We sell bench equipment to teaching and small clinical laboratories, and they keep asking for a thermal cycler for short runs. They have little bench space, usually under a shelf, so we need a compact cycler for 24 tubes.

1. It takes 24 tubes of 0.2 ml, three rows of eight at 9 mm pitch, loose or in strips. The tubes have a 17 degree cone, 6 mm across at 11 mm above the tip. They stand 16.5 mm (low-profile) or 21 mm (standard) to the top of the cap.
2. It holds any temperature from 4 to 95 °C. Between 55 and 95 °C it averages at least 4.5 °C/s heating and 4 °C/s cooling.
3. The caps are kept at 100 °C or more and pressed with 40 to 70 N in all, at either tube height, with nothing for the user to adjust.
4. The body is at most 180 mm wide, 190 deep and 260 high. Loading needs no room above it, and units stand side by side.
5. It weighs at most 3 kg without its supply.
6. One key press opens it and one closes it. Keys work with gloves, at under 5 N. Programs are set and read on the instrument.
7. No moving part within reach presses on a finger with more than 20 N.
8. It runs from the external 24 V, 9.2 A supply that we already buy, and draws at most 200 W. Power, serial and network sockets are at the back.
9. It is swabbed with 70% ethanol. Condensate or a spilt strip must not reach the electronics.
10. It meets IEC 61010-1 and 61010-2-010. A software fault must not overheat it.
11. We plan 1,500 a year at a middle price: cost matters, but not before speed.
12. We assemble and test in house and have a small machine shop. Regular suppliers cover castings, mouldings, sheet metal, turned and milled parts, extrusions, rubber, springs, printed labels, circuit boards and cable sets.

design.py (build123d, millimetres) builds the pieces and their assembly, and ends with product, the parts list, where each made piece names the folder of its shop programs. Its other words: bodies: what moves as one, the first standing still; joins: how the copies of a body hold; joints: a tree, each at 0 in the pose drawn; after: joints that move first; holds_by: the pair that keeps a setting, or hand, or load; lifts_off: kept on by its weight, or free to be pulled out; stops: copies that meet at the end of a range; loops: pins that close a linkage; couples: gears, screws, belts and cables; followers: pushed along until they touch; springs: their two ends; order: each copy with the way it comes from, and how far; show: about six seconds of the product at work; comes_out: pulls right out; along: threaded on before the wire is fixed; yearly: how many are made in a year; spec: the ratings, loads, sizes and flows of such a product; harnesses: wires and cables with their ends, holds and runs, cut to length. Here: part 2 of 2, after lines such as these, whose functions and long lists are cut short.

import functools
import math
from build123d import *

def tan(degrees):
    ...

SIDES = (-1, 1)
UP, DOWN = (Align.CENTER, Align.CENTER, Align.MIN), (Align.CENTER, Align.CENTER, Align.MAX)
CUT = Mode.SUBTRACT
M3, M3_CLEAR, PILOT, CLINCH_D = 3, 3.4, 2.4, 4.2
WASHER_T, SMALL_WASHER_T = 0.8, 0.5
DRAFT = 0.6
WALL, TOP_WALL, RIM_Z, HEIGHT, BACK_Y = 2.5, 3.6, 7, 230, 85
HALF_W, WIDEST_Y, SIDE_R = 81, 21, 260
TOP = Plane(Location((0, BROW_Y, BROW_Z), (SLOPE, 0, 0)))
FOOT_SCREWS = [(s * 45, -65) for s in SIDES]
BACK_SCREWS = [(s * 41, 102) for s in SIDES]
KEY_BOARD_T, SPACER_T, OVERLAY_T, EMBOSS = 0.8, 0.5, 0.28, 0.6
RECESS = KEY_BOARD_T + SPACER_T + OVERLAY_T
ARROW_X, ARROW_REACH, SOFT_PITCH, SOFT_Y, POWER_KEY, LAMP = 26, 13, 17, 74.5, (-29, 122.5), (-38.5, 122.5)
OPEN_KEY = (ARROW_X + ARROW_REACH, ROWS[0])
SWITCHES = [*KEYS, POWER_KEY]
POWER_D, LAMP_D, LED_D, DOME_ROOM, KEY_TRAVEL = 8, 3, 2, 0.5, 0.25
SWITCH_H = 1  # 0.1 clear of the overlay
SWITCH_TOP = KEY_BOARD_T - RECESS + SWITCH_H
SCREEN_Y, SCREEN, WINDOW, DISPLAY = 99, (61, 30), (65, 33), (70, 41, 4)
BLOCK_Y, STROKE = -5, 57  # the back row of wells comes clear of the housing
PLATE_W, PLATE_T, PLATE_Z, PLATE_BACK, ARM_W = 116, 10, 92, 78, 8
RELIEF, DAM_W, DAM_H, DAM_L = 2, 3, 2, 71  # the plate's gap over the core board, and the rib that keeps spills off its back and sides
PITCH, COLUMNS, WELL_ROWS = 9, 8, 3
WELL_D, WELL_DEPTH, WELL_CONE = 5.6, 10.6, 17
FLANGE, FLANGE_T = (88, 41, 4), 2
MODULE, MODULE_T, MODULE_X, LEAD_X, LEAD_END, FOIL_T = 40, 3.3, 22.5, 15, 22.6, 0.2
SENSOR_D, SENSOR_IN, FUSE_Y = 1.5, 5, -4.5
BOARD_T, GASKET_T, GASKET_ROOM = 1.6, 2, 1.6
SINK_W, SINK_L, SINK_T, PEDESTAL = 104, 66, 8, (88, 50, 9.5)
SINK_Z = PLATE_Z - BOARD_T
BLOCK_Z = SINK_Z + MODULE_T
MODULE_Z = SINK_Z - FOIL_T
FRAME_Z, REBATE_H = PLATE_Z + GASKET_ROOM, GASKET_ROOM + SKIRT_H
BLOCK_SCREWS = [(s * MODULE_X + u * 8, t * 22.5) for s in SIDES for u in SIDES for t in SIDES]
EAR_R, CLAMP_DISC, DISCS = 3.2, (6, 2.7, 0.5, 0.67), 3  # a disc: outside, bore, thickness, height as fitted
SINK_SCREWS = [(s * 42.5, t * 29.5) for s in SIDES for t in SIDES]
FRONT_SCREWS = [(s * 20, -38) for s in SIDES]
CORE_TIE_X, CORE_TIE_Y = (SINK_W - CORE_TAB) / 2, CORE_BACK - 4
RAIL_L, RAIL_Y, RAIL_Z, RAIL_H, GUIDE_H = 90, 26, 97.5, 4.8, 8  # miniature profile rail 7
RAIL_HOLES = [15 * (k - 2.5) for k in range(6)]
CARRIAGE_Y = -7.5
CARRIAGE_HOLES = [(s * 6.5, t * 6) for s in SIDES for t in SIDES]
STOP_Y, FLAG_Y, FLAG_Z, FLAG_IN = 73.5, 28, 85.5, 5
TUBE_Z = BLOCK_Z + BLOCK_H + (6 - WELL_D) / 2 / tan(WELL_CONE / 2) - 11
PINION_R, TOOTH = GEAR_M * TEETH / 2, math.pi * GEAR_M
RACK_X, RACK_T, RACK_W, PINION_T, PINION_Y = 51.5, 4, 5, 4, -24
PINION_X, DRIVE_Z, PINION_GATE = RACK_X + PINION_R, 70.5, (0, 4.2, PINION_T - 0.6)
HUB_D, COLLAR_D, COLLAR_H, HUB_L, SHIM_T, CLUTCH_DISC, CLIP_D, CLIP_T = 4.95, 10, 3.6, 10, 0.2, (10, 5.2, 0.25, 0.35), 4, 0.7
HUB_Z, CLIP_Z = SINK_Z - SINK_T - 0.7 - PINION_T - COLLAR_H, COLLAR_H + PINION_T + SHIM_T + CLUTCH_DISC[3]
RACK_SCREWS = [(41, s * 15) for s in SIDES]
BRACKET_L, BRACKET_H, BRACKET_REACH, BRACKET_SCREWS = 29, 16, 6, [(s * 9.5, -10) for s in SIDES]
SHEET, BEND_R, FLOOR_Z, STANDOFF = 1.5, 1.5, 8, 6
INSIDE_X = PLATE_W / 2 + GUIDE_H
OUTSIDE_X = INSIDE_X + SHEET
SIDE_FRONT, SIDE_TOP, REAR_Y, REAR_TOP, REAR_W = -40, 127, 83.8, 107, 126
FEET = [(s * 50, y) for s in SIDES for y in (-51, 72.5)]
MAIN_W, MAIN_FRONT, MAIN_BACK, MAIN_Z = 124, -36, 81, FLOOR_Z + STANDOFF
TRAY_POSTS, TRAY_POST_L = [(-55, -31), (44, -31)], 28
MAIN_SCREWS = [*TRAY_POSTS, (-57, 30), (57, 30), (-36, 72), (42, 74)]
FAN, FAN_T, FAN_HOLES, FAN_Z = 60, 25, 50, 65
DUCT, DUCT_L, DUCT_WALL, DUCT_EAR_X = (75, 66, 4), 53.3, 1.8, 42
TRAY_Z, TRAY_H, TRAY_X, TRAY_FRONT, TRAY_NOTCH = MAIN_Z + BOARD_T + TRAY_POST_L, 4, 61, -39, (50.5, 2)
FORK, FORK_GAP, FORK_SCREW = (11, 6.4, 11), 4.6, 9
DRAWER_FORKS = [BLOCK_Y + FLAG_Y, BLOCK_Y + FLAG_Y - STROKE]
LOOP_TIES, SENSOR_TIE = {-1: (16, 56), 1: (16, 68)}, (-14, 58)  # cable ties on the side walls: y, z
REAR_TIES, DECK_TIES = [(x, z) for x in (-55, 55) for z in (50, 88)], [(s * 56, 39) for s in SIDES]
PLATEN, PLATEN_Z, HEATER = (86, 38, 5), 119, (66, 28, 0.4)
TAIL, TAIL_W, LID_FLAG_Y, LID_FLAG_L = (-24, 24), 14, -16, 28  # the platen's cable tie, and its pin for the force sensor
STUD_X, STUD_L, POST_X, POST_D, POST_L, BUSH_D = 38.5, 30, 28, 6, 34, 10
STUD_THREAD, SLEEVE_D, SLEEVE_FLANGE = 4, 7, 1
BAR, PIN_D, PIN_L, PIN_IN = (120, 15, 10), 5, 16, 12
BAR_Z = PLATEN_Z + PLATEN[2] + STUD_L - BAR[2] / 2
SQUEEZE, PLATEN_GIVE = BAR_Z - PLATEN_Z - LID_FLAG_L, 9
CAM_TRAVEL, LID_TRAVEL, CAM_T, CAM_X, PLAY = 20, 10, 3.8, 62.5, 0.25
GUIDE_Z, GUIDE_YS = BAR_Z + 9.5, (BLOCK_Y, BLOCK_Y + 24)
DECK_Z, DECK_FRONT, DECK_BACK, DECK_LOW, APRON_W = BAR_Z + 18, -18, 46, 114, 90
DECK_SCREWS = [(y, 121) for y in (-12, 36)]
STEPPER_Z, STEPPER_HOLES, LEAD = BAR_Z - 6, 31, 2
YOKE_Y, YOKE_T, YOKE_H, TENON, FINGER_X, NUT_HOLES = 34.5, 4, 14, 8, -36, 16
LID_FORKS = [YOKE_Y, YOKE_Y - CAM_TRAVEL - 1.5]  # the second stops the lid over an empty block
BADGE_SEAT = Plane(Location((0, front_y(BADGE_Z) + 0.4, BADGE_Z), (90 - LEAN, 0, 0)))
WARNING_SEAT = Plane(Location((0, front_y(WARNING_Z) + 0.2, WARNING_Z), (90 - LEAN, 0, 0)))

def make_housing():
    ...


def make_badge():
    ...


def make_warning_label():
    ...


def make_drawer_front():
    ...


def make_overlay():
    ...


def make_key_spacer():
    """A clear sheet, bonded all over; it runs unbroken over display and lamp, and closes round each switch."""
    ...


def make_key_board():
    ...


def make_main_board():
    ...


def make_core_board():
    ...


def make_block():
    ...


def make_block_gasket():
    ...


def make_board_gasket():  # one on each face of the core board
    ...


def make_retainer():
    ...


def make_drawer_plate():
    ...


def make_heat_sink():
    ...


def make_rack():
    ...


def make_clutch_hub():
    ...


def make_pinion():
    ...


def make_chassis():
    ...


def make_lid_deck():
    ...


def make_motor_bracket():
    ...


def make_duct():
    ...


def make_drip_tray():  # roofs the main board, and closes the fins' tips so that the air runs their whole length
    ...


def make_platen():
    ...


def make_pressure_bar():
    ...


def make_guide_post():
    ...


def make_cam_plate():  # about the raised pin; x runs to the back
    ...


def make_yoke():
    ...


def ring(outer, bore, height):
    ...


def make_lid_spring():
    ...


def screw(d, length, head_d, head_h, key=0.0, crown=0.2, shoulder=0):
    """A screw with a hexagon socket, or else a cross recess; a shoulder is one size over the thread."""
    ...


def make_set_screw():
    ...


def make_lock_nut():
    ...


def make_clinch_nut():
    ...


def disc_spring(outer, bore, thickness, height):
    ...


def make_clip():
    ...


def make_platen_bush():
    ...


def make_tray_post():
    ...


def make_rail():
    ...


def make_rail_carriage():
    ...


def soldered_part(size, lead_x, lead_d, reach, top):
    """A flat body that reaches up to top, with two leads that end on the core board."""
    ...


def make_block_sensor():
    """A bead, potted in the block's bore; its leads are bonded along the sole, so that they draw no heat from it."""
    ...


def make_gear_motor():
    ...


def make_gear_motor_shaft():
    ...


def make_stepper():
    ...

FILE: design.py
def make_lead_nut():
    with BuildPart() as nut:
        Cylinder(11, 3.5, align=DOWN)
        Cylinder(5.1, 11.5, align=UP)
        Hole(4)
        with PolarLocations(NUT_HOLES / 2, 4):
            Hole(1.75)
    return nut.part


def make_fan_frame():
    with BuildPart() as frame:
        with BuildSketch(Plane.XY, Plane.XY.offset(FAN_T - 4)):
            RectangleRounded(FAN, FAN, 4.2)
        extrude(amount=4)
        Cylinder(FAN / 2 - 0.2, FAN_T, align=UP)
        Hole(28.5)
        Cylinder(15.5, 3, align=UP)
        with PolarLocations(22, 3):
            Box(14.5, 3.8, 3, align=UP)
        with GridLocations(FAN_HOLES, FAN_HOLES, 2, 2):
            Hole(2.15)
    return frame.part


def make_fan_rotor():
    with BuildPart() as rotor:
        with Locations((0, 0, 14)):
            Cylinder(15.5, 21.2)
            with PolarLocations(20, 7):
                Box(13, 15, 1, rotation=(50, 0, 0))
    return rotor.part


def make_fork_sensor():
    with BuildPart() as fork:
        Box(*FORK, align=UP)
        with Locations((0, 0, 3.5)):
            Box(FORK_GAP, *FORK[1:], align=UP, mode=CUT)
        Cylinder(1, 1.2, align=DOWN)
        with Locations((FORK_SCREW, 0)):
            Box(7, FORK[1], 2.5, align=UP)
            Hole(1.6)
    return fork.part


def make_lid_heater():
    with BuildPart() as heater:
        Box(*HEATER, align=UP)
        with Locations((TAIL[0], 9)):  # patch over sensor, fuse and lead joints
            Box(14, 10, 3, align=UP)
    return heater.part


def make_display():
    with BuildPart() as display:
        Box(*DISPLAY, align=DOWN)
        Box(SCREEN[0] - 1, SCREEN[1] - 1, KEY_BOARD_T - 0.2, align=UP)
    return display.part


def make_power_lamp():
    with BuildPart() as lamp:
        Cylinder(LED_D / 2, KEY_BOARD_T - 0.1, align=UP)
        Box(3.4, 1.1, 0.15, align=DOWN)
    return lamp.part


def make_key_switch():
    with BuildPart() as switch:
        Box(5.2, 5.2, 0.65, align=UP)
        chamfer(switch.edges().filter_by(Axis.Z), 1)
        with GridLocations(0, 3.7, 1, 2):
            Box(6.4, 0.5, 0.15, align=UP)
        with Locations((0, 0, 0.2)):
            Cylinder(1.53, 1, align=UP, mode=CUT)
    return switch.part


def make_tube_strip():
    """Eight low-profile 0.2 ml tubes under a strip of flat caps."""
    tip = 3 - 11 * tan(WELL_CONE / 2)
    with BuildPart() as tube:
        with BuildSketch(Plane.XZ):
            Polygon((0, 0), (tip, 0), (3, 11), (3, 14.7), (3.5, 14.7), (3.5, 15.5), (2.7, 15.5), (2.7, 11), (tip - 0.25, 0.3), (0, 0.3), align=None)
        revolve()
    with BuildPart() as strip:
        with GridLocations(PITCH, 0, COLUMNS, 1):
            add(tube.part)
        with BuildSketch(Plane.XY.offset(15.5)):
            Rectangle(COLUMNS * PITCH + 6, 3)
            with GridLocations(PITCH, 0, COLUMNS, 1):
                Circle(3.7)
        extrude(amount=1)
    return strip.part


def facing(x, y, z, way):
    """A place whose z axis points along the named way."""
    return Location((x, y, z), {"+Z": (0, 0, 0), "-Z": (180, 0, 0), "+X": (0, 90, 0), "-X": (0, -90, 0), "+Y": (-90, 0, 0), "-Y": (90, 0, 0)}[way])


if __name__ == "__main__":
    OUT, CORE = {-1: "-X", 1: "+X"}, Location((0, BLOCK_Y, 0))
    UNDER_SINK, PLATEN_TOP = SINK_Z - SINK_T, PLATEN_Z + PLATEN[2]
    SQUARE = [(s / 2, t / 2) for s in SIDES for t in SIDES]
    short, long = (screw(M3, length, 5.7, 1.65, key=2, crown=1.3) for length in (6, 8))
    core_screw, rail_screw, carriage_screw = screw(M3, 16, 5.5, 3, key=2.5), screw(2, 6, 3.8, 2, key=1.5), screw(2, 4, 3.8, 2, key=1.5)
    motor_screw, tapping, fan_screw = screw(1.6, 3, 3, 1.6, key=1.5), screw(2.9, 9.5, 5.5, 2.4, crown=1), screw(4.8, 9.5, 9.1, 4, crown=1.6)
    cam_screw, stop_screw = (screw(M3, 7, 7, 3, key=2, shoulder=length) for length in (4, 10))
    stud, clamp_screw = screw(STUD_THREAD, 4.5, 8, 3.5, key=2.5, shoulder=STUD_L), screw(2.5, 12, 4.7, 1.4, key=1.5, crown=1.1)
    foot, standoff, washer, bush, pin = ring(16, 0, FLOOR_Z), ring(4.2, M3, STANDOFF), ring(6.2, 3.1, WASHER_T), ring(BUSH_D, POST_D, BAR[2]), ring(PIN_D, 0, PIN_L)
    rail, carriage, fork, nut = make_rail(), make_rail_carriage(), make_fork_sensor(), make_lock_nut()
    post, cam, spring, seal = make_guide_post(), make_cam_plate(), make_lid_spring(), make_board_gasket()
    clinch, small_washer, sleeve, tray_post = make_clinch_nut(), ring(4.4, 2.1, SMALL_WASHER_T), make_platen_bush(), make_tray_post()
    foil, disc, DISC_H = Box(MODULE, MODULE, FOIL_T, align=DOWN), disc_spring(*CLAMP_DISC), CLAMP_DISC[3]
    STACK = [Location((0, 0, BLOCK_Z + FLANGE_T + (k + k % 2) * DISC_H), (180 * k, 0, 0)) for k in range(DISCS)]
    HUB = Location((PINION_X, PINION_Y, HUB_Z))
    switch, plunger = make_key_switch(), ring(3, 0, SWITCH_H - 0.2 - KEY_TRAVEL)
    module = soldered_part((MODULE, MODULE, MODULE_T), LEAD_X, 1, LEAD_END, MODULE_T - FOIL_T)
    assembly = Compound(children=[
        Location() * make_chassis(),  # Chassis-1
        *[Location(p) * foot for p in FEET],  # Foot
        *[Location((x, y, FLOOR_Z)) * standoff for x, y in MAIN_SCREWS],  # Standoff
        *[facing(-OUTSIDE_X, y, FLAG_Z - FORK_SCREW, "-X") * clinch for y in DRAWER_FORKS],  # Clinch nut
        *[facing(x, REAR_Y - SHEET, z, "-Y") * clinch for x, z in BACK_SCREWS],  # Clinch nut
        Location((0, 0, MAIN_Z)) * make_main_board(),  # Main board-1
        *[Location((x, y, MAIN_Z + BOARD_T)) * short for x, y in MAIN_SCREWS[2:]],  # Board screw
        *[Location((x, y, MAIN_Z + BOARD_T)) * tray_post for x, y in TRAY_POSTS],  # Tray post
        Location((0, 0, TRAY_Z)) * make_drip_tray(),  # Drip tray-1
        *[Location((x, y, TRAY_Z + DUCT_WALL)) * short for x, y in TRAY_POSTS],  # Tray screw
        facing(0, REAR_Y - SHEET, FAN_Z, "-Y") * make_fan_frame(),  # Fan-1
        facing(0, REAR_Y - SHEET, FAN_Z, "-Y") * make_fan_rotor(),  # Fan rotor-1
        *[facing(x * FAN_HOLES, REAR_Y, FAN_Z + z * FAN_HOLES, "+Y") * fan_screw for x, z in SQUARE],  # Fan screw
        facing(0, REAR_Y - SHEET, FAN_Z, "-Y") * make_duct(),  # Duct-1
        *[facing(s * DUCT_EAR_X, REAR_Y, FAN_Z, "+Y") * tapping for s in SIDES],  # Duct screw
        *[facing(-INSIDE_X, y, FLAG_Z, "+X") * fork for y in DRAWER_FORKS],  # Fork sensor
        *[facing(2.5 - INSIDE_X, y, FLAG_Z - FORK_SCREW, "+X") * short for y in DRAWER_FORKS],  # Sensor screw
        CORE * Location((0, 0, SINK_Z)) * make_heat_sink(),  # Heat sink-1
        CORE * facing(FLAG_IN - SINK_W / 2, FLAG_Y, FLAG_Z, "-X") * ring(3, 0, 14),  # Flag pin-1
        *[CORE * Location((0, 0, z)) * seal for z in (SINK_Z - GASKET_ROOM, PLATE_Z)],  # Board gasket
        CORE * Location((0, 0, SINK_Z)) * make_core_board(),  # Core board-1
        *[CORE * Location((s * MODULE_X, 0, SINK_Z)) * module for s in SIDES],  # Peltier module
        *[CORE * Location((s * MODULE_X, 0, z)) * foil for z in (MODULE_Z, BLOCK_Z) for s in SIDES],  # Thermal pad
        CORE * Location((0, FUSE_Y, MODULE_Z - FOIL_T)) * ring(4, 0, 2),  # Fuse pad-1
        CORE * Location((0, FUSE_Y, SINK_Z), 180) * soldered_part((4.1, 5.2, 2), 1.3, 0.5, LEAD_END + FUSE_Y, MODULE_T),  # Thermal fuse-1
        CORE * Location((0, 0, BLOCK_Z)) * make_block(),  # Block-1
        CORE * Location((0, 0, BLOCK_Z)) * make_block_sensor(),  # Block sensor-1
        *[CORE * Location(p) * level * disc for level in STACK for p in BLOCK_SCREWS],  # Disc spring
        *[CORE * Location((x, y, BLOCK_Z + FLANGE_T + DISCS * DISC_H)) * clamp_screw for x, y in BLOCK_SCREWS],  # Block screw
        *[CORE * facing(x, y, UNDER_SINK, "-Z") * washer for x, y in SINK_SCREWS],  # Spring washer
        *[CORE * facing(x, y, UNDER_SINK - WASHER_T, "-Z") * core_screw for x, y in SINK_SCREWS],  # Core screw
        CORE * Location((0, 0, BLOCK_Z + FLANGE_T)) * make_block_gasket(),  # Block gasket-1
        CORE * Location((0, 0, FRAME_Z)) * make_retainer(),  # Retainer-1
        CORE * Location((0, 0, PLATE_Z)) * make_drawer_plate(),  # Drawer plate-1
        CORE * Location((0, 0, UNDER_SINK)) * make_rack(),  # Rack-1
        *[CORE * facing(x, y, UNDER_SINK - RACK_T, "-Z") * long for x, y in RACK_SCREWS],  # Rack screw
        *[CORE * facing(s * PLATE_W / 2, RAIL_Y, RAIL_Z, OUT[s]) * rail for s in SIDES],  # Rail
        *[CORE * facing(s * (PLATE_W / 2 + 2.5), RAIL_Y + y, RAIL_Z, OUT[s]) * rail_screw for s in SIDES for y in RAIL_HOLES],  # Rail screw
        *[facing(s * PLATE_W / 2, CARRIAGE_Y, RAIL_Z, OUT[s]) * carriage for s in SIDES],  # Rail carriage
        *[facing(s * OUTSIDE_X, CARRIAGE_Y + y, RAIL_Z + z, OUT[s]) * small_washer for s in SIDES for y, z in CARRIAGE_HOLES],  # Carriage washer
        *[facing(s * (OUTSIDE_X + SMALL_WASHER_T), CARRIAGE_Y + y, RAIL_Z + z, OUT[s]) * carriage_screw for s in SIDES for y, z in CARRIAGE_HOLES],  # Carriage screw
        CORE * facing(PLATE_W / 2, STOP_Y, RAIL_Z, "+X") * stop_screw,  # Stop screw-1
        Location((PINION_X, PINION_Y, DRIVE_Z)) * make_motor_bracket(),  # Motor bracket-1
        *[facing(INSIDE_X - SHEET, PINION_Y + y, DRIVE_Z + z, "-X") * clinch for y, z in BRACKET_SCREWS],  # Clinch nut
        Location((PINION_X, PINION_Y, DRIVE_Z)) * make_gear_motor(),  # Drawer motor-1
        Location((PINION_X, PINION_Y, DRIVE_Z)) * make_gear_motor_shaft(),  # Drawer motor shaft-1
        *[Location((PINION_X, PINION_Y + s * 4.5, DRIVE_Z + SHEET)) * motor_screw for s in SIDES],  # Motor screw
        HUB * make_clutch_hub(),  # Clutch hub-1
        HUB * facing(0, 4, COLLAR_H / 2, "+Y") * make_set_screw(),  # Set screw-1
        HUB * Location((0, 0, COLLAR_H)) * make_pinion(),  # Pinion-1
        HUB * Location((0, 0, COLLAR_H + PINION_T)) * ring(COLLAR_D, 5, SHIM_T),  # Clutch shim-1
        HUB * Location((0, 0, CLIP_Z - CLUTCH_DISC[3])) * disc_spring(*CLUTCH_DISC),  # Clutch spring-1
        HUB * Location((0, 0, CLIP_Z)) * make_clip(),  # Clutch clip-1
        *[facing(OUTSIDE_X, PINION_Y + y, DRIVE_Z + z, "+X") * short for y, z in BRACKET_SCREWS],  # Bracket screw
        Location() * make_lid_deck(),  # Lid deck-1
        *[Location((FINGER_X - FORK_SCREW, y, DECK_Z + SHEET)) * clinch for y in LID_FORKS],  # Clinch nut
        *[CORE * facing(s * POST_X, 0, DECK_Z, "-Z") * post for s in SIDES],  # Guide post
        *[CORE * Location((s * POST_X, 0, DECK_Z + SHEET)) * short for s in SIDES],  # Post screw
        *[Location((FINGER_X, y, DECK_Z), (0, 180, 0)) * fork for y in LID_FORKS],  # Fork sensor
        *[facing(FINGER_X - FORK_SCREW, y, DECK_Z - 2.5, "-Z") * short for y in LID_FORKS],  # Sensor screw
        CORE * Location((0, 0, BAR_Z)) * make_pressure_bar(),  # Pressure bar-1
        *[CORE * Location((s * POST_X, 0, BAR_Z - BAR[2] / 2)) * bush for s in SIDES],  # Bush
        *[CORE * facing(s * (BAR[0] / 2 - PIN_IN), 0, BAR_Z, OUT[s]) * pin for s in SIDES],  # Cam pin
        *[CORE * Location((s * STUD_X, 0, BAR_Z - BAR[2] / 2)) * sleeve for s in SIDES],  # Platen bush
        CORE * Location((0, -BAR[1] / 2, BAR_Z), (90, 0, 180)) * fork,  # Fork sensor-5
        CORE * facing(-FORK_SCREW, -BAR[1] / 2 - 2.5, BAR_Z, "-Y") * short,  # Sensor screw-5
        CORE * Location((0, 0, PLATEN_Z)) * make_platen(),  # Platen-1
        CORE * Location((0, LID_FLAG_Y, PLATEN_Z)) * ring(3, 0, LID_FLAG_L),  # Platen pin-1
        CORE * Location((0, 0, PLATEN_TOP)) * make_lid_heater(),  # Lid heater-1
        *[CORE * Location((s * STUD_X, 0, PLATEN_TOP)) * spring for s in SIDES],  # Lid spring
        *[CORE * Location((s * STUD_X, 0, PLATEN_TOP)) * stud for s in SIDES],  # Platen screw
        facing(0, YOKE_Y + YOKE_T / 2, STEPPER_Z, "-Y") * make_yoke(),  # Yoke-1
        *[CORE * Location((s * CAM_X, 0, BAR_Z), (90, 90, 0)) * cam for s in SIDES],  # Cam plate
        *[facing(s * (INSIDE_X - SHEET), y, GUIDE_Z, OUT[-s]) * cam_screw for s in SIDES for y in GUIDE_YS],  # Cam screw
        *[facing(s * INSIDE_X, y, GUIDE_Z, OUT[s]) * nut for s in SIDES for y in GUIDE_YS],  # Lock nut
        facing(0, YOKE_Y + YOKE_T / 2, STEPPER_Z, "-Y") * make_lead_nut(),  # Lead nut-1
        *[facing(s * NUT_HOLES / 2, YOKE_Y + YOKE_T / 2 + 3.5, STEPPER_Z, "+Y") * long for s in SIDES],  # Yoke screw
        facing(0, DECK_BACK, STEPPER_Z, "-Y") * make_stepper(),  # Lid motor-1
        facing(0, DECK_BACK + 10, STEPPER_Z, "-Y") * ring(8, 0, 52),  # Lead screw-1
        *[facing(x * STEPPER_HOLES, DECK_BACK - SHEET, STEPPER_Z + z * STEPPER_HOLES, "-Y") * washer for x, z in SQUARE],  # Spring washer
        *[facing(x * STEPPER_HOLES, DECK_BACK - SHEET - WASHER_T, STEPPER_Z + z * STEPPER_HOLES, "-Y") * short for x, z in SQUARE],  # Stepper screw
        *[facing(s * OUTSIDE_X, y, z, OUT[s]) * long for s in SIDES for y, z in DECK_SCREWS],  # Deck screw
        *[facing(s * (INSIDE_X - SHEET), y, z, OUT[-s]) * nut for s in SIDES for y, z in DECK_SCREWS],  # Lock nut
        Location() * make_housing(),  # Housing-1
        *[facing(x, y, FLOOR_Z, "-Z") * tapping for x, y in FOOT_SCREWS],  # Base screw
        *[facing(x, BACK_Y + (HEIGHT - z) * tan(DRAFT), z, "+Y") * short for x, z in BACK_SCREWS],  # Back screw
        Location() * make_drawer_front(),  # Drawer front-1
        *[CORE * facing(x, y, PLATE_Z + RELIEF - 2.1, "-Z") * short for x, y in FRONT_SCREWS],  # Front screw
        BADGE_SEAT.location * make_badge(),  # Badge-1
        WARNING_SEAT.location * make_warning_label(),  # Warning label-1
        TOP.location * Location((0, 0, -RECESS)) * make_key_board(),  # Key board-1
        TOP.location * Location((0, SCREEN_Y, -RECESS)) * make_display(),  # Display-1
        TOP.location * Location((*LAMP, -RECESS)) * make_power_lamp(),  # Power lamp-1
        *[TOP.location * Location((x, y, KEY_BOARD_T - RECESS)) * switch for x, y in SWITCHES],  # Key switch
        *[TOP.location * facing(x, y, SWITCH_TOP, "-Z") * plunger for x, y in SWITCHES],  # Key plunger
        TOP.location * Location((0, 0, KEY_BOARD_T - RECESS)) * make_key_spacer(),  # Key spacer-1
        TOP.location * Location((0, 0, -OVERLAY_T)) * make_overlay(),  # Overlay-1
        CORE * Location((0, 0, TUBE_Z)) * make_tube_strip(),  # Tube strip-1
    ])


def copies(name, last, first=1):
    return [f"{name}-{k}" for k in range(first, last + 1)]


def toward(way):
    return [int(way[0] + "1") * (axis == way[1]) for axis in "XYZ"]


def put(names, way, travel=30):
    return {"put": [names] if isinstance(names, str) else names, "travel": travel, "from": toward(way)}


def plug(ref, board="Main board-1"):
    return {"board": board, "ref": ref}


def leads(on, at, out, row, by="lead", **more):
    return {"on": on, "by": by, "at": at, "out": toward(out), "row": toward(row), **more}


def tie(at, along, on="Chassis-1"):
    return {"tie": on, "at": at, "along": toward(along)}


def rear_ties(side):
    return {name: tie([x, REAR_Y - SHEET - 2.4, z], "+Z") for name, (x, z) in zip(("low", "high"), REAR_TIES[side + 1:])}


def wires(start, end, size, nets, colours, amps=0.02, first=1):
    """Wires from pin 1 onward of one end to pin first onward of the other."""
    return [[net, f"{start}.{k + 1}", f"{end}.{k + first}", f"{size} {colour}", amps] for k, (net, colour) in enumerate(zip(nets.split(), colours.split()))]


def thread(male, d, pitch, places, start, end):
    return [{"male": male, "d": d, "pitch": pitch, "from": [x, y, start], "to": [x, y, end]} for x, y in places]


def unit(name, material, finish, grams, **more):
    return {"bought": name, "material": material, "finish": finish, "grams": grams, **more}


def shoulder_screw(length, thread_l):
    return unit(f"shoulder screw 4 x {length}, M3, 12.9", "alloy steel 12.9", "blackened steel", 1.1 + length / 10, threads=thread(True, M3, 0.5, [(0, 0)], 0, -thread_l))


MADE = {
    "Housing": ("PC-ABS V0", "#b4b6ba paint"), "Drawer front": ("PC-ABS V0", "#a4a7aa paint"), "Badge": ("PET", "#dde6ee plastic"),
    "Overlay": ("PET", "#b9b4b6 plastic"), "Key spacer": ("PET", "clear"), "Drip tray": ("PC-ABS V0", "black plastic"),
    "Key board": ("FR4", "white"), "Main board": ("FR4", "green"), "Core board": ("FR4", "green"),
    "Chassis": ("galvanised steel DX51D", "zinc steel"), "Lid deck": ("galvanised steel DX51D", "zinc steel"),
    "Motor bracket": ("galvanised steel DX51D", "zinc steel"), "Yoke": ("structural steel S355", "zinc steel"),
    "Block": ("aluminium 6061-T6", "nickel"), "Heat sink": ("aluminium 6063-T6", "aluminium"), "Drawer plate": ("aluminium 6061-T6", "aluminium"),
    "Platen": ("aluminium 6061-T6", "aluminium"), "Pressure bar": ("aluminium 6061-T6", "aluminium"),
    "Guide post": ("stainless steel 303", "stainless steel"), "Lid spring": ("spring steel", "steel"), "Clutch hub": ("brass C360", "brass"),
    "Retainer": ("PPS-GF40", "black plastic"), "Duct": ("PC-ABS V0", "black plastic"), "Rack": ("acetal (POM)", "black plastic"),
    "Pinion": ("PA6", "white plastic"), "Cam plate": ("acetal (POM)", "white plastic"),
    "Block gasket": ("silicone", "light grey rubber"), "Board gasket": ("silicone", "light grey rubber"),
}
STANDARD = {
    "ISO7380 M3x6": ["Board screw", "Sensor screw", "Bracket screw", "Post screw", "Stepper screw", "Back screw", "Front screw", "Tray screw"],
    "CLINCH M3": ["Clinch nut"], "ISO4026 M2x3": ["Set screw"], "DIN6799 4": ["Clutch clip"], "ISO2338 3x28": ["Platen pin"],
    "ISO7380 M3x8": ["Rack screw", "Yoke screw", "Deck screw"], "ISO4762 M3x16": ["Core screw"], "ISO4762 M2x6": ["Rail screw"],
    "ISO4762 M2x4": ["Carriage screw"], "ISO4762 M1.6x3": ["Motor screw"], "TAPPING 2.9x9.5": ["Duct screw", "Base screw"],
    "TAPPING 4.8x9.5": ["Fan screw"], "ISO10511 M3": ["Lock nut"], "STANDOFF M3x6": ["Standoff"], "ISO2338 3x14": ["Flag pin"], "ISO2338 5x16": ["Cam pin"],
}
GUIDE = "profile rail and carriage miniature 7, long, 90 long, 1.37 kN"
GEAR_MOTOR = "DC gear motor 12 x 10, 12 V 1 W, 60 rpm, 0.045 N m, D shaft 3"
STEPPER = "lead screw stepper motor 17 x 34, 12 V 0.4 A, Tr8 x 2, cut to 42 long"
TACT_SWITCH = "tact switch 5.2 x 5.2 x 1, metal dome, 1.6 N, 0.25 travel"
KEY_SWITCHES, KEY_PLUNGERS = copies("Key switch", len(SWITCHES)), copies("Key plunger", len(SWITCHES))
AXIAL_FAN = "axial fan 60 x 60 x 25, 24 V 6 W, 65 m3/h, 150 Pa"
PINION_TURN, SCREW_TURN = math.degrees(STROKE / PINION_R), 360 * CAM_TRAVEL / LEAD
CLAMP_TURN = SCREW_TURN * (PLATEN_Z - TUBE_Z - 16.5 + SQUEEZE) / LID_TRAVEL  # where the force sensor stops it on low-profile tubes
FORK_TAIL = FORK_SCREW + 3.5
STRIP_GRIP = {"grip": "Tube strip-1", "at": [PITCH / 2, BLOCK_Y, TUBE_Z + 15], "hold": "Block-1", "by": [["Tube strip-1", "Block-1"]], "source": "worked"}

HARNESSES = [
    {"name": "Fan leads", "after": "Duct-1",
     "ends": {"fan": leads("Fan-1", [FAN / 2, REAR_Y - SHEET - 2.5, FAN_Z - 22], "+X", "+Z"), "main": plug("J9")},
     "runs": [["fan", 45, [41, 78, 43], "main"]], "wires": wires("fan", "main", "AWG26", "FAN_24V FAN_LOW", "red black", 0.25)},
    {"name": "Block power", "after": "@core",
     "ends": {"core": plug("J1", "Core board-1"), "main": plug("J2")},
     "holds": {"tab": tie([CORE_TIE_X - 0.5, BLOCK_Y + CORE_TIE_Y, PLATE_Z + 2.6], "+Y", "Core board-1"), "wall": tie([INSIDE_X - 2.2, *LOOP_TIES[1]], "+Y")},
     "runs": [["core", 11, "tab", 94, [54, 74, 82], "wall", 60, [58, -6, 44], "main"]], "wires": wires("core", "main", "AWG20 silicone", "TEC_A TEC_B", "red black", 7)},
    {"name": "Block sensing", "after": "@core",
     "ends": {"core": {**plug("J2", "Core board-1"), "after": "Core board-1"}, "main": plug("J3")},
     "holds": {"tab": tie([-CORE_TIE_X, BLOCK_Y + CORE_TIE_Y, SINK_Z - 2], "+Y", "Core board-1"), "wall": tie([1.8 - INSIDE_X, *LOOP_TIES[-1]], "+Y")},
     "runs": [["core", 19, "tab", 96, [-55, 72, 72], "wall", 50, [-63.5, 2, 45], "main"]],
     "wires": wires("core", "main", "AWG26 silicone", "T_BLOCK T_SINK GND +12V FUSED", "white yellow black red orange")},
    {"name": "Drawer sensors", "after": "Sensor screw-2",
     "ends": {**{name: leads(fork, [1.2 - INSIDE_X, y, FLAG_Z - FORK_TAIL], "-Z", "+Y")
                 for name, fork, y in zip(("shut", "open"), copies("Fork sensor", 2), DRAWER_FORKS)}, "main": plug("J4")},
     "holds": {"wall": tie([1.5 - INSIDE_X, *SENSOR_TIE], "+Z")}, "runs": [["shut", 48, "wall", 45, [-63.5, -14, 42], "main"], ["open", 29, "wall"]],
     "wires": [*wires("shut", "main", "AWG28", "+3V3 DRAWER_IN GND", "red white black"),
               *wires("open", "main", "AWG28", "+3V3 DRAWER_OUT GND", "red white black", first=4)]},
    {"name": "Drawer motor leads", "after": "@drive",
     "ends": {"motor": leads("Drawer motor-1", [PINION_X, PINION_Y, DRIVE_Z - 27], "-Z", "+Y", "solder", pitch=8), "main": plug("J5")},
     "runs": [["motor", 22, "main"]], "wires": wires("motor", "main", "AWG26", "M1 M2", "red black", 0.2)},
    {"name": "Lid", "after": "Lock nut-8",
     "ends": {"heater": leads("Lid heater-1", [TAIL[0], BLOCK_Y + HEATER[1] / 2, PLATEN_Z + PLATEN[2] + 1.5], "+Y", "+X"),
              **{name: leads(fork, [FINGER_X - FORK_TAIL, y, DECK_Z - 1.2], "-X", "+Y")
                 for name, fork, y in zip(("up", "down"), copies("Fork sensor", 4, 3), LID_FORKS)},
              "force": leads("Fork sensor-5", [-FORK_TAIL, BLOCK_Y - BAR[1] / 2 - 1.2, BAR_Z], "-X", "+Z"), "main": plug("J6")},
     "holds": {**rear_ties(-1), "deck": tie([*DECK_TIES[0], DECK_Z - 1.6], "+Y", "Lid deck-1"),
               "bar": tie([-48, BLOCK_Y - BAR[1] / 2 - 1.2, BAR_Z], "+X", "Pressure bar-1"),
               "tail": tie([TAIL[0], BLOCK_Y + TAIL[1], PLATEN_Z + PLATEN[2] + 1.5], "+Y", "Platen-1")},
     "runs": [["force", 37, "bar", 75, [-55, -15, 156], [-54, -5, 162], [-54, 18, 161], "deck"],
              ["heater", 10, "tail", 108, [-51, 42, 122], [-55, 72, 118], "high", 38, "low", 60, "main"], ["up", 12, "deck", 100, "high"], ["down", 32, "deck"]],
     "wires": [["LID_24V", "heater.1", "main.1", "AWG26 silicone red", 1.1], ["HEATER", "heater.2", "main.2", "AWG26 silicone red", 1.1],
               ["T_LID", "heater.3", "main.3", "AWG28 silicone white"], ["GND", "heater.4", "main.4", "AWG28 silicone white"],
               *wires("up", "main", "AWG28", "+3V3 LID_UP GND", "red white black", first=5),
               *wires("down", "main", "AWG28", "+3V3 LID_DOWN GND", "red white black", first=8),
               *wires("force", "main", "AWG28 silicone", "+3V3 LID_FORCE GND", "red white black", first=11)]},
    {"name": "Keypad and lid motor", "after": "Lock nut-8",
     "ends": {"keys": plug("J1", "Key board-1"), "motor": leads("Lid motor-1", [21.2, DECK_BACK + 28, STEPPER_Z], "+X", "+Z"),
              "panel": plug("J8"), "bridges": plug("J7")},
     "holds": {**rear_ties(1), "deck": tie([*DECK_TIES[1], DECK_Z + SHEET + 1.7], "+Y", "Lid deck-1")},
     "runs": [{"via": ["keys", 240, [10, 62, 190], [-30, 42, 179], [-25, 8, 173], [10, 3, 172], [45, 12, 171],  # long enough to lift the housing off
                       "deck"], "cover": "braid"},
              ["deck", 110, "high", 38, "low", 50, "panel"], {"via": ["motor", 75, "high"], "cover": "twisted"},
              {"via": ["low", 60, "bridges"], "cover": "twisted"}],
     "wires": [*wires("keys", "panel", "AWG28", "+3V3 GND SCL SDA KEY_INT LCD_RST GND", "red black yellow green white blue black", 0.05),
               *wires("motor", "bridges", "AWG26", "A1 A2 B1 B2", "black green red blue", 0.4)]},
    {"name": "Supply cord",
     "ends": {"inlet": plug("J1"), "supply": {"by": "open", "at": [-285, 80, 3.2], "out": [0.8, 0.6, 0]}},
     "runs": [["inlet", 370, [-52, 125, 14], [-80, 160, 3], [-115, 160, 3], [-148, 137, 3], [-180, 115, 3], [-220, 110, 66], [-262, 96, 8], "supply"]],
     "cables": [{"kind": "2x1.0 DC cord", "d": 6.4, "from": "inlet", "to": "supply", "amps": 7.5}]},
]

product = {
    "name": "Compact 24-well thermal cycler",
    "yearly": 1500,
    "pieces": {
        **{name: {"folder": name.lower().replace(" ", "_"), "material": material, "finish": finish} for name, (material, finish) in MADE.items()},
        **{name: {"bought": size} for size, names in STANDARD.items() for name in names},
        "Cam screw": shoulder_screw(4, 7), "Stop screw": shoulder_screw(10, 7),
        "Platen screw": unit("precision shoulder screw 5 x 30, M4, head 8", "stainless steel 303", "stainless steel", 6.3,
                             threads=thread(True, STUD_THREAD, 0.7, [(0, 0)], 0, -4.5)),
        "Platen bush": unit("flanged plain bush 5 x 7 x 11, flange 11, plastic", "filled pa6 with solid lubricant", "dark grey plastic", 0.4),
        "Block screw": {"bought": "ISO7380 M2.5x12", "material": "stainless steel 304", "finish": "stainless steel"},
        "Tray post": unit("male-female hexagon standoff M3 x 28 + 6, 5.5 across flats, brass", "brass", "brass", 6.2,
                          threads=thread(True, M3, 0.5, [(0, 0)], 0, -6) + thread(False, M3, 0.5, [(0, 0)], TRAY_POST_L, TRAY_POST_L - 7)),
        "Spring washer": unit("spring lock washer M3, DIN 127 B, 3.1 x 6.2 x 0.8", "spring steel", "zinc steel", 0.1),
        "Carriage washer": unit("spring lock washer M2, DIN 127 B, 2.1 x 4.4 x 0.5", "spring steel", "zinc steel", 0.04),
        "Disc spring": unit("conical spring washer DIN 6796 M2.5, 6 x 2.7 x 0.5, 0.72 high unloaded", "stainless spring steel 301", "stainless steel", 0.09),
        "Clutch spring": unit("disc spring DIN 2093 C, 10 x 5.2 x 0.25, 58 N", "spring steel 51CrV4", "phosphated, dark grey", 0.11, flexible=True),
        "Clutch shim": unit("shim ring 5 x 10 x 0.2, steel, DIN 988", "steel", "steel", 0.09),
        "Foot": unit("cylindrical stick-on bumper 16 x 8", "rubber", "black rubber", 1.8),
        "Bush": unit("sintered bronze bush 6 x 10 x 10", "sintered bronze", "bronze", 3.4),
        "Rail": unit(GUIDE, "bearing steel", "ground steel", 19),
        "Rail carriage": unit(GUIDE, "bearing steel", "ground steel", 15, threads=thread(False, 2, 0.4, [p[::-1] for p in CARRIAGE_HOLES], GUIDE_H, GUIDE_H - 2.5)),
        "Drawer motor": unit(GEAR_MOTOR, "steel", "zinc steel", 8.5, threads=thread(False, 1.6, 0.35, [(0, -4.5), (0, 4.5)], 0, -2)),
        "Drawer motor shaft": unit(GEAR_MOTOR, "steel", "steel", 0.8),
        "Lid motor": unit(STEPPER, "laminated steel", "black paint", 214,
                          threads=thread(False, M3, 0.5, [(s * STEPPER_HOLES / 2, t * STEPPER_HOLES / 2) for s in SIDES for t in SIDES], 0, -4.5)),
        "Lead screw": unit(STEPPER, "stainless steel 304", "steel", 18, threads=thread(True, 8, LEAD, [(0, 0)], 13, 52)),
        "Lead nut": unit(STEPPER, "brass", "brass", 14, threads=thread(False, 8, LEAD, [(0, 0)], -3.5, 11.5)),
        "Fan": unit(AXIAL_FAN, "pbt, glass-filled", "black plastic", 38),
        "Fan rotor": unit(AXIAL_FAN, "pbt, glass-filled", "dark grey plastic", 26),
        "Peltier module": unit("Peltier module 40 x 40 x 3.3 for thermal cycling, 15.4 V 10.5 A, 85 W pumped", "alumina ceramic", "white", 22),
        "Thermal pad": unit("graphite thermal pad 40 x 40 x 0.2, adhesive on one side, 0.4 K cm2/W", "graphite", "dark grey", 0.3),
        "Fuse pad": unit("self-adhesive silicone rubber disc 4 x 2", "silicone", "light grey rubber", 0.03),
        "Block sensor": unit("NTC thermistor 10k, 0.1 K, bead in a polyimide tube 1.4, insulated leads", "epoxy", "black", 0.03),
        "Thermal fuse": unit("thermal fuse 139 C 2 A, radial", "ceramic", "white", 0.2),
        "Lid heater": unit("polyimide film heater 66 x 28, 24 V 25 W, with NTC thermistor 10k and thermal fuse 139 C", "polyimide", "#c07820 plastic", 4),
        "Fork sensor": unit("slotted optical sensor 3.3 V, gap 4.6, open collector, with leads", "PC", "black plastic", 1.5),
        "Display": unit("graphic LCD module 128 x 64 dots, 70 x 41, I2C, 3.3 V 0.15 W, blue backlight", "glass", "#2848d0, lit", 22),
        "Key switch": unit(TACT_SWITCH, "PA66", "black plastic", 0.04),
        "Key plunger": unit(TACT_SWITCH, "stainless steel 304", "stainless steel", 0.03),
        "Power lamp": unit("LED blue, reverse mount, round lens 2", "epoxy", "blue, lit", 0.02),
        "Warning label": unit("self-adhesive printed label, hot surface, 14 x 11 x 0.25", "PET", "#e8b800 plastic", 0.05),
        "Tube strip": unit("strip of 8 low-profile PCR tubes 0.2 ml with flat caps", "PP medical", "clear", 1.2),  # the user's ware, on which the platen rests
    },
    "bodies": {
        "frame": ["Chassis-1"],
        "drawer": ["Drawer plate-1", "Drawer front-1", "Heat sink-1", "Flag pin-1", "Core board-1", "Block sensor-1", "Thermal fuse-1",
                   "Block-1", "Block gasket-1", "Retainer-1", "Rack-1", "Stop screw-1", *copies("Peltier module", 2), *copies("Spring washer", 4),
                   *copies("Board gasket", 2), *copies("Thermal pad", 4), "Fuse pad-1", *copies("Disc spring", 8 * DISCS), *copies("Block screw", 8),
                   *copies("Core screw", 4), *copies("Rack screw", 2), *copies("Rail", 2), *copies("Rail screw", 12), *copies("Front screw", 2)],
        "hub": ["Clutch hub-1", "Drawer motor shaft-1", "Set screw-1", "Clutch shim-1", "Clutch spring-1", "Clutch clip-1"],
        "pinion": ["Pinion-1"],
        "lead screw": ["Lead screw-1"],
        "cam carriage": ["Yoke-1", "Lead nut-1", *copies("Cam plate", 2), *copies("Yoke screw", 2)],  # the tenons have play
        "bar": ["Pressure bar-1", *copies("Bush", 2), *copies("Platen bush", 2), *copies("Cam pin", 2), "Fork sensor-5", "Sensor screw-5"],
        "platen": ["Platen-1", "Platen pin-1", "Lid heater-1", *copies("Platen screw", 2)],
        "rotor": ["Fan rotor-1"],
        "tubes": ["Tube strip-1"],
        **{f"key {k}": [name] for k, name in enumerate(KEY_PLUNGERS, 1)},
    },
    "joins": [  # machine screws without a lock washer or lock nut also get thread-locking compound, but not near PC-ABS
        *[[name, "Chassis-1", "glue"] for name in copies("Foot", 4)], *[[name, "Chassis-1", "press"] for name in copies("Standoff", 6)],
        *[[name, "Core board-1", "solder"] for name in (*copies("Peltier module", 2), "Block sensor-1", "Thermal fuse-1")],
        *[[name, "Pressure bar-1", "press"] for name in (*copies("Bush", 2), "Platen bush-1", *copies("Cam pin", 2))],
        *[[name, sheet, "press"] for name, sheet in zip(copies("Clinch nut", 8), 4 * ["Chassis-1"] + 2 * ["Motor bracket-1"] + 2 * ["Lid deck-1"])],
        *[[pad, module, "glue"] for pad, module in zip(copies("Thermal pad", 4), 2 * copies("Peltier module", 2))],  # their other face slides as the block grows
        ["Fuse pad-1", "Heat sink-1", "glue"],  # it presses the fuse, in thermal compound, against the block
        ["Block sensor-1", "Block-1", "glue"],  # with heat-conducting epoxy
        ["Flag pin-1", "Heat sink-1", "press"], ["Platen pin-1", "Platen-1", "press"], ["Lid heater-1", "Platen-1", "glue"],
        ["Badge-1", "Housing-1", "glue"], ["Warning label-1", "Housing-1", "glue"], ["Key board-1", "Housing-1", "glue"],
        ["Display-1", "Key board-1", "glue"],
        *[[name, "Key board-1", "solder"] for name in ("Power lamp-1", *KEY_SWITCHES)],
        ["Key spacer-1", "Key board-1", "glue"], ["Overlay-1", "Key spacer-1", "glue"],
    ],
    "joints": [  # by the fork sensors, the controller runs the drawer only with the lid up, and the lid only with the drawer shut
        {"name": "drawer motor", "type": "hinge", "on": "frame", "moves": "pinion", "at": [PINION_X, PINION_Y, DRIVE_Z], "axis": [0, 0, 1], "range": [0, PINION_TURN]},
        {"name": "clutch", "type": "hinge", "on": "pinion", "moves": "hub", "at": [PINION_X, PINION_Y, HUB_Z + COLLAR_H], "axis": [0, 0, 1],
         "holds_by": ["Clutch hub-1", "Pinion-1"]},  # the hub turns on alone if a finger blocks the drawer
        {"name": "drawer", "type": "slide", "on": "frame", "moves": "drawer", "at": [PLATE_W / 2, CARRIAGE_Y, RAIL_Z], "axis": [0, -1, 0], "range": [0, STROKE]},
        {"name": "lid motor", "type": "hinge", "on": "frame", "moves": "lead screw", "at": [0, DECK_BACK, STEPPER_Z], "axis": [0, 1, 0], "range": [0, SCREW_TURN]},
        {"name": "cam", "type": "slide", "on": "frame", "moves": "cam carriage", "at": [0, YOKE_Y, STEPPER_Z], "axis": [0, -1, 0], "range": [0, CAM_TRAVEL]},
        {"name": "lid", "type": "slide", "on": "frame", "moves": "bar", "at": [POST_X, BLOCK_Y, BAR_Z], "axis": [0, 0, -1], "range": [0, LID_TRAVEL]},
        {"name": "platen", "type": "slide", "on": "bar", "moves": "platen", "at": [STUD_X, BLOCK_Y, BAR_Z], "axis": [0, 0, 1], "range": [0, PLATEN_GIVE]},
        {"name": "fan", "type": "hinge", "on": "frame", "moves": "rotor", "at": [0, REAR_Y - SHEET, FAN_Z], "axis": [0, 1, 0]},
        {"name": "tubes", "type": "slide", "on": "drawer", "moves": "tubes", "at": [0, BLOCK_Y, TUBE_Z], "axis": [0, 0, 1], "range": [0, 25],
         "lifts_off": True, "comes_out": True, "after": {"drawer motor": PINION_TURN}},
        *[{"name": f"key {k}", "type": "slide", "on": "frame", "moves": f"key {k}", "at": list(TOP.from_local_coords(place)), "axis": list(-TOP.z_dir),
           "range": [0, KEY_TRAVEL]} for k, place in enumerate(SWITCHES, 1)],
    ],
    "stops": [
        *[{"joint": "drawer", "at": at, "between": ["Stop screw-1", "Chassis-1"]} for at in (0, STROKE)],
        {"joint": "cam", "at": 0, "between": ["Cam plate-1", "Cam screw-1"]}, {"joint": "cam", "at": CAM_TRAVEL, "between": ["Cam plate-1", "Cam screw-2"]},
        {"joint": "platen", "at": 0, "between": ["Platen screw-1", "Pressure bar-1"]},
    ],
    "loops": [{"type": "slot", "between": ["cam carriage", "bar"], "at": [CAM_X, BLOCK_Y, BAR_Z], "axis": [1, 0, 0], "along": [0, CAM_TRAVEL, -LID_TRAVEL]}],
    "couples": [
        {"follows": "drawer", "drive": "drawer motor", "ratio": STROKE / PINION_TURN, "between": ["Rack-1", "Pinion-1"]},
        {"follows": "cam", "drive": "lid motor", "ratio": LEAD / 360, "between": ["Lead nut-1", "Lead screw-1"]},
    ],
    "followers": [{"joint": "platen", "between": ["Platen-1", "Tube strip-1"], "toward": -1}],
    "springs": [{"copy": name, "from": ["platen", [s * STUD_X, BLOCK_Y, PLATEN_Z + PLATEN[2]]], "to": ["bar", [s * STUD_X, BLOCK_Y, BAR_Z - BAR[2] / 2 - SLEEVE_FLANGE]]}
                for name, s in zip(copies("Lid spring", 2), SIDES)],
    "order": [
        {"put": ["Chassis-1"]}, put(copies("Standoff", 6), "-Z"), put(copies("Clinch nut", 2), "-X"), put(copies("Clinch nut", 4, 3), "-Y"),
        put(copies("Foot", 4), "-Z"),
        {"put": ["Main board-1"], "path": [[0, 0, 0.3], [0, -8, 0], [0, 0, 130]]}, put(copies("Board screw", 4) + copies("Tray post", 2), "+Z", 130),
        put(["Fan-1", "Fan rotor-1"], "+Z", 100), put(copies("Fan screw", 4), "+Y"), put("Duct-1", "-Y", 170), put(copies("Duct screw", 2), "+Y"),
        put("Fork sensor-1", "+X", 15), put("Sensor screw-1", "+X", 15),
        *[{"group": f"module {k}", "steps": [{"put": [f"Peltier module-{k}"]}, put(f"Thermal pad-{k}", "-Z"), put(f"Thermal pad-{k + 2}", "+Z")]} for k in (1, 2)],
        {"group": "block", "steps": [{"put": ["Block-1"]}, put("Block sensor-1", "-Z")]},
        {"group": "core", "steps": [
            {"put": ["Heat sink-1"]}, put("Flag pin-1", "-X"), put("Board gasket-1", "+Z"), put("Core board-1", "+Z"), put("Fuse pad-1", "+Z"),
            put("Thermal fuse-1", "+Z"),  # soldered first, 14 from its body, with a heat clip on the leads
            put("@module 1", "+Z"), put("@module 2", "+Z"), put("@block", "+Z"),
            *[put(copies("Disc spring", 8 * k + 8, 8 * k + 1), "+Z") for k in range(DISCS)], put(copies("Block screw", 8), "+Z"),
            put("Block gasket-1", "+Z"), put("Board gasket-2", "+Z"), put("Retainer-1", "+Z"), put("Drawer plate-1", "+Z"),
            put(copies("Spring washer", 4), "-Z", 60), put(copies("Core screw", 4), "-Z", 60), put("Rack-1", "-Z", 60), put(copies("Rack screw", 2), "-Z", 60),
            put("Rail-1", "-X"), put(copies("Rail screw", 6), "-X"), put("Rail-2", "+X"), put(copies("Rail screw", 12, 7), "+X"),
            put(copies("Rail carriage", 2), "+Y", 110)]},
        put("@core", "-Y", 160), put(copies("Carriage washer", 4), "-X"), put(copies("Carriage washer", 8, 5), "+X"),
        put(copies("Carriage screw", 4), "-X"), put([*copies("Carriage screw", 8, 5), "Stop screw-1"], "+X"),
        {"put": ["Fork sensor-2"], "path": [[2, 0, 0], [0, -60, 0]]}, {"put": ["Sensor screw-2"], "path": [[12, 0, 0], [0, -60, 0]]},
        put("Drip tray-1", "-Y", 110), put(copies("Tray screw", 2), "+Z", 10),

        {"group": "clutch", "steps": [{"put": ["Clutch hub-1"]}, put("Pinion-1", "+Z"), put("Clutch shim-1", "+Z"), put("Clutch spring-1", "+Z"), put("Clutch clip-1", "-X")]},
        {"group": "drive", "steps": [
            {"put": ["Motor bracket-1"]}, put(copies("Clinch nut", 6, 5), "-X"),
            put(["Drawer motor-1", "Drawer motor shaft-1"], "-Z"), put(copies("Motor screw", 2), "+Z"), put("@clutch", "+Z"), put("Set screw-1", "+Y")]},
        {"put": ["@drive"], "path": [[0, 0, -6], [0, -70, 0]]}, put(copies("Bracket screw", 2), "+X"),
        put("Tube strip-1", "+Z", 40),  # the user loads it into the open drawer of the finished instrument
        {"group": "yoke", "steps": [{"put": ["Yoke-1"]}, put("Lead nut-1", "+Y"), put(copies("Yoke screw", 2), "+Y"), put("Cam plate-1", "-X")]},
        {"group": "platen", "steps": [{"put": ["Platen-1"]}, put("Platen pin-1", "+Z"), put("Lid heater-1", "+Z")]},
        {"group": "clamp", "steps": [
            {"put": ["Pressure bar-1"]}, put(copies("Bush", 2), "+Z"), put("Cam pin-1", "-X"), put("Cam pin-2", "+X"), put(copies("Platen bush", 2), "-Z"),
            put("Fork sensor-5", "-Y"), put("Sensor screw-5", "-Y"), put(copies("Lid spring", 2), "-Z"),
            put("@platen", "-Z"), put(copies("Platen screw", 2), "+Z", 40), put("@yoke", "-X", 140), put("Cam plate-2", "+X")]},
        {"group": "lid", "steps": [  # the posts' screws are tightened last, with the raised bar as their gauge
            {"put": ["Lid deck-1"]}, put(copies("Clinch nut", 8, 7), "+Z"), put(copies("Guide post", 2), "-Z", 60), put(copies("Post screw", 2), "+Z"),
            put(copies("Fork sensor", 4, 3), "-Z", 60), put(copies("Sensor screw", 4, 3), "-Z", 60), put("@clamp", "-Z", 60),
            *[{"put": copies("Cam screw", 3 + s, 2 + s), "path": [[-12 * s, 0, 0], [0, -60, 0]]} for s in SIDES],
            put(copies("Lock nut", 2), "-X"), put(copies("Lock nut", 4, 3), "+X"),
            put(["Lid motor-1", "Lead screw-1"], "+Y", 50),
            *[{"put": pair, "path": [[0, -8, 0], [0, 0, -30]]} for pair in (["Spring washer-5", "Spring washer-7"], ["Stepper screw-1", "Stepper screw-3"])],
            put(["Spring washer-6", "Spring washer-8"], "-Y", 80), put(["Stepper screw-2", "Stepper screw-4"], "-Y", 80)]},
        put("@lid", "+Z"), put(copies("Deck screw", 2), "-X"), put(copies("Deck screw", 4, 3), "+X"),
        *[{"put": [name], "path": [[-6 * s, 0, 0], [0, 60 * t, 0]]} for name, (s, t) in zip(copies("Lock nut", 8, 5), [(s, t) for s in SIDES for t in SIDES])],
        put("Housing-1", "+Z", 180), put(copies("Base screw", 2), "-Z"), put(copies("Back screw", 2), "+Y"),
        put("Drawer front-1", "-Y", 50), put(copies("Front screw", 2), "-Z", 100), put("Badge-1", "-Y", 50), put("Warning label-1", "-Y", 50),
        {"group": "keypad", "steps": [
            {"put": ["Key board-1"]}, {"put": ["Display-1", "Power lamp-1"], "from": list(-TOP.z_dir), "travel": 20},
            {"put": KEY_SWITCHES + KEY_PLUNGERS, "from": list(TOP.z_dir), "travel": 20},
            *[{"put": [name], "from": list(TOP.z_dir), "travel": 20} for name in ("Key spacer-1", "Overlay-1")]]},
        {"put": ["@keypad"], "from": list(TOP.z_dir), "travel": 45},
    ],
    "harnesses": HARNESSES,
    "spec": {
        "size": [2 * HALF_W, 170, HEIGHT], "grams": 2550, "volts": 24, "watts": 180, "hot": {"Block-1": 99, "Platen-1": 105, "Lid heater-1": 110},
        "mates": [["Block-1", "tube 0.2 hole"], ["Block-1", "pitch 9"]], "wetted": ["Tube strip-1"], "meets": ["water", "ethanol"], "range_c": [4, 99],
        "work": [{"drive": "drawer motor", "by": "motor", "out": "drawer", "travel": STROKE, "newtons": 3, "rated": 45},
                 {"drive": "lid motor", "by": "motor", "out": "lid", "travel": LID_TRAVEL, "newtons": 60, "rated": 200}],
        "loads": [{"on": "Block-1", "newtons": 60, "way": toward("-Z")}],
        "acts": [
            {"act": "key press", "joint": "key 1", "from": 0, "to": KEY_TRAVEL, "grip": "Key plunger-1", "hold": "Housing-1",
             "at": list(TOP.from_local_coords((*OPEN_KEY, SWITCH_TOP))), "by": ["the bought switch's metal dome, under the embossed overlay"],
             "curve": [[0, 1], [0.12, 3.8], [0.18, 3.6], [KEY_TRAVEL, 4.3]], "source": "worked"},
            {"act": "tube from hole", "joint": "tubes", "from": 0, "to": 25, **STRIP_GRIP, "curve": [[0, 4], [0.3, 0.012], [25, 0.012]],
             "by": [["Tube strip-1", "Block-1"], "wedging that the lid's force leaves in the cones"]},
            {"act": "tubes into block", "joint": "tubes", "from": 25, "to": 0, **STRIP_GRIP, "curve": [[25, -0.012], [0.2, -0.012], [0, 2]]}],
    },
    "show": [
        {"light": True, "seconds": 0.4}, *[{"move": {"key 1": to}, "seconds": 0.1} for to in (KEY_TRAVEL, 0)],
        {"move": {"drawer motor": PINION_TURN}, "seconds": 1.3},
        {"move": {"tubes": 25}, "seconds": 0.7}, {"move": {"tubes": 0}, "seconds": 0.7}, {"move": {"drawer motor": 0}, "seconds": 1.3},
        {"move": {"lid motor": CLAMP_TURN}, "seconds": 1.2}, {"move": {"fan": 1440}, "seconds": 0.8, "steady": True},
    ],
}
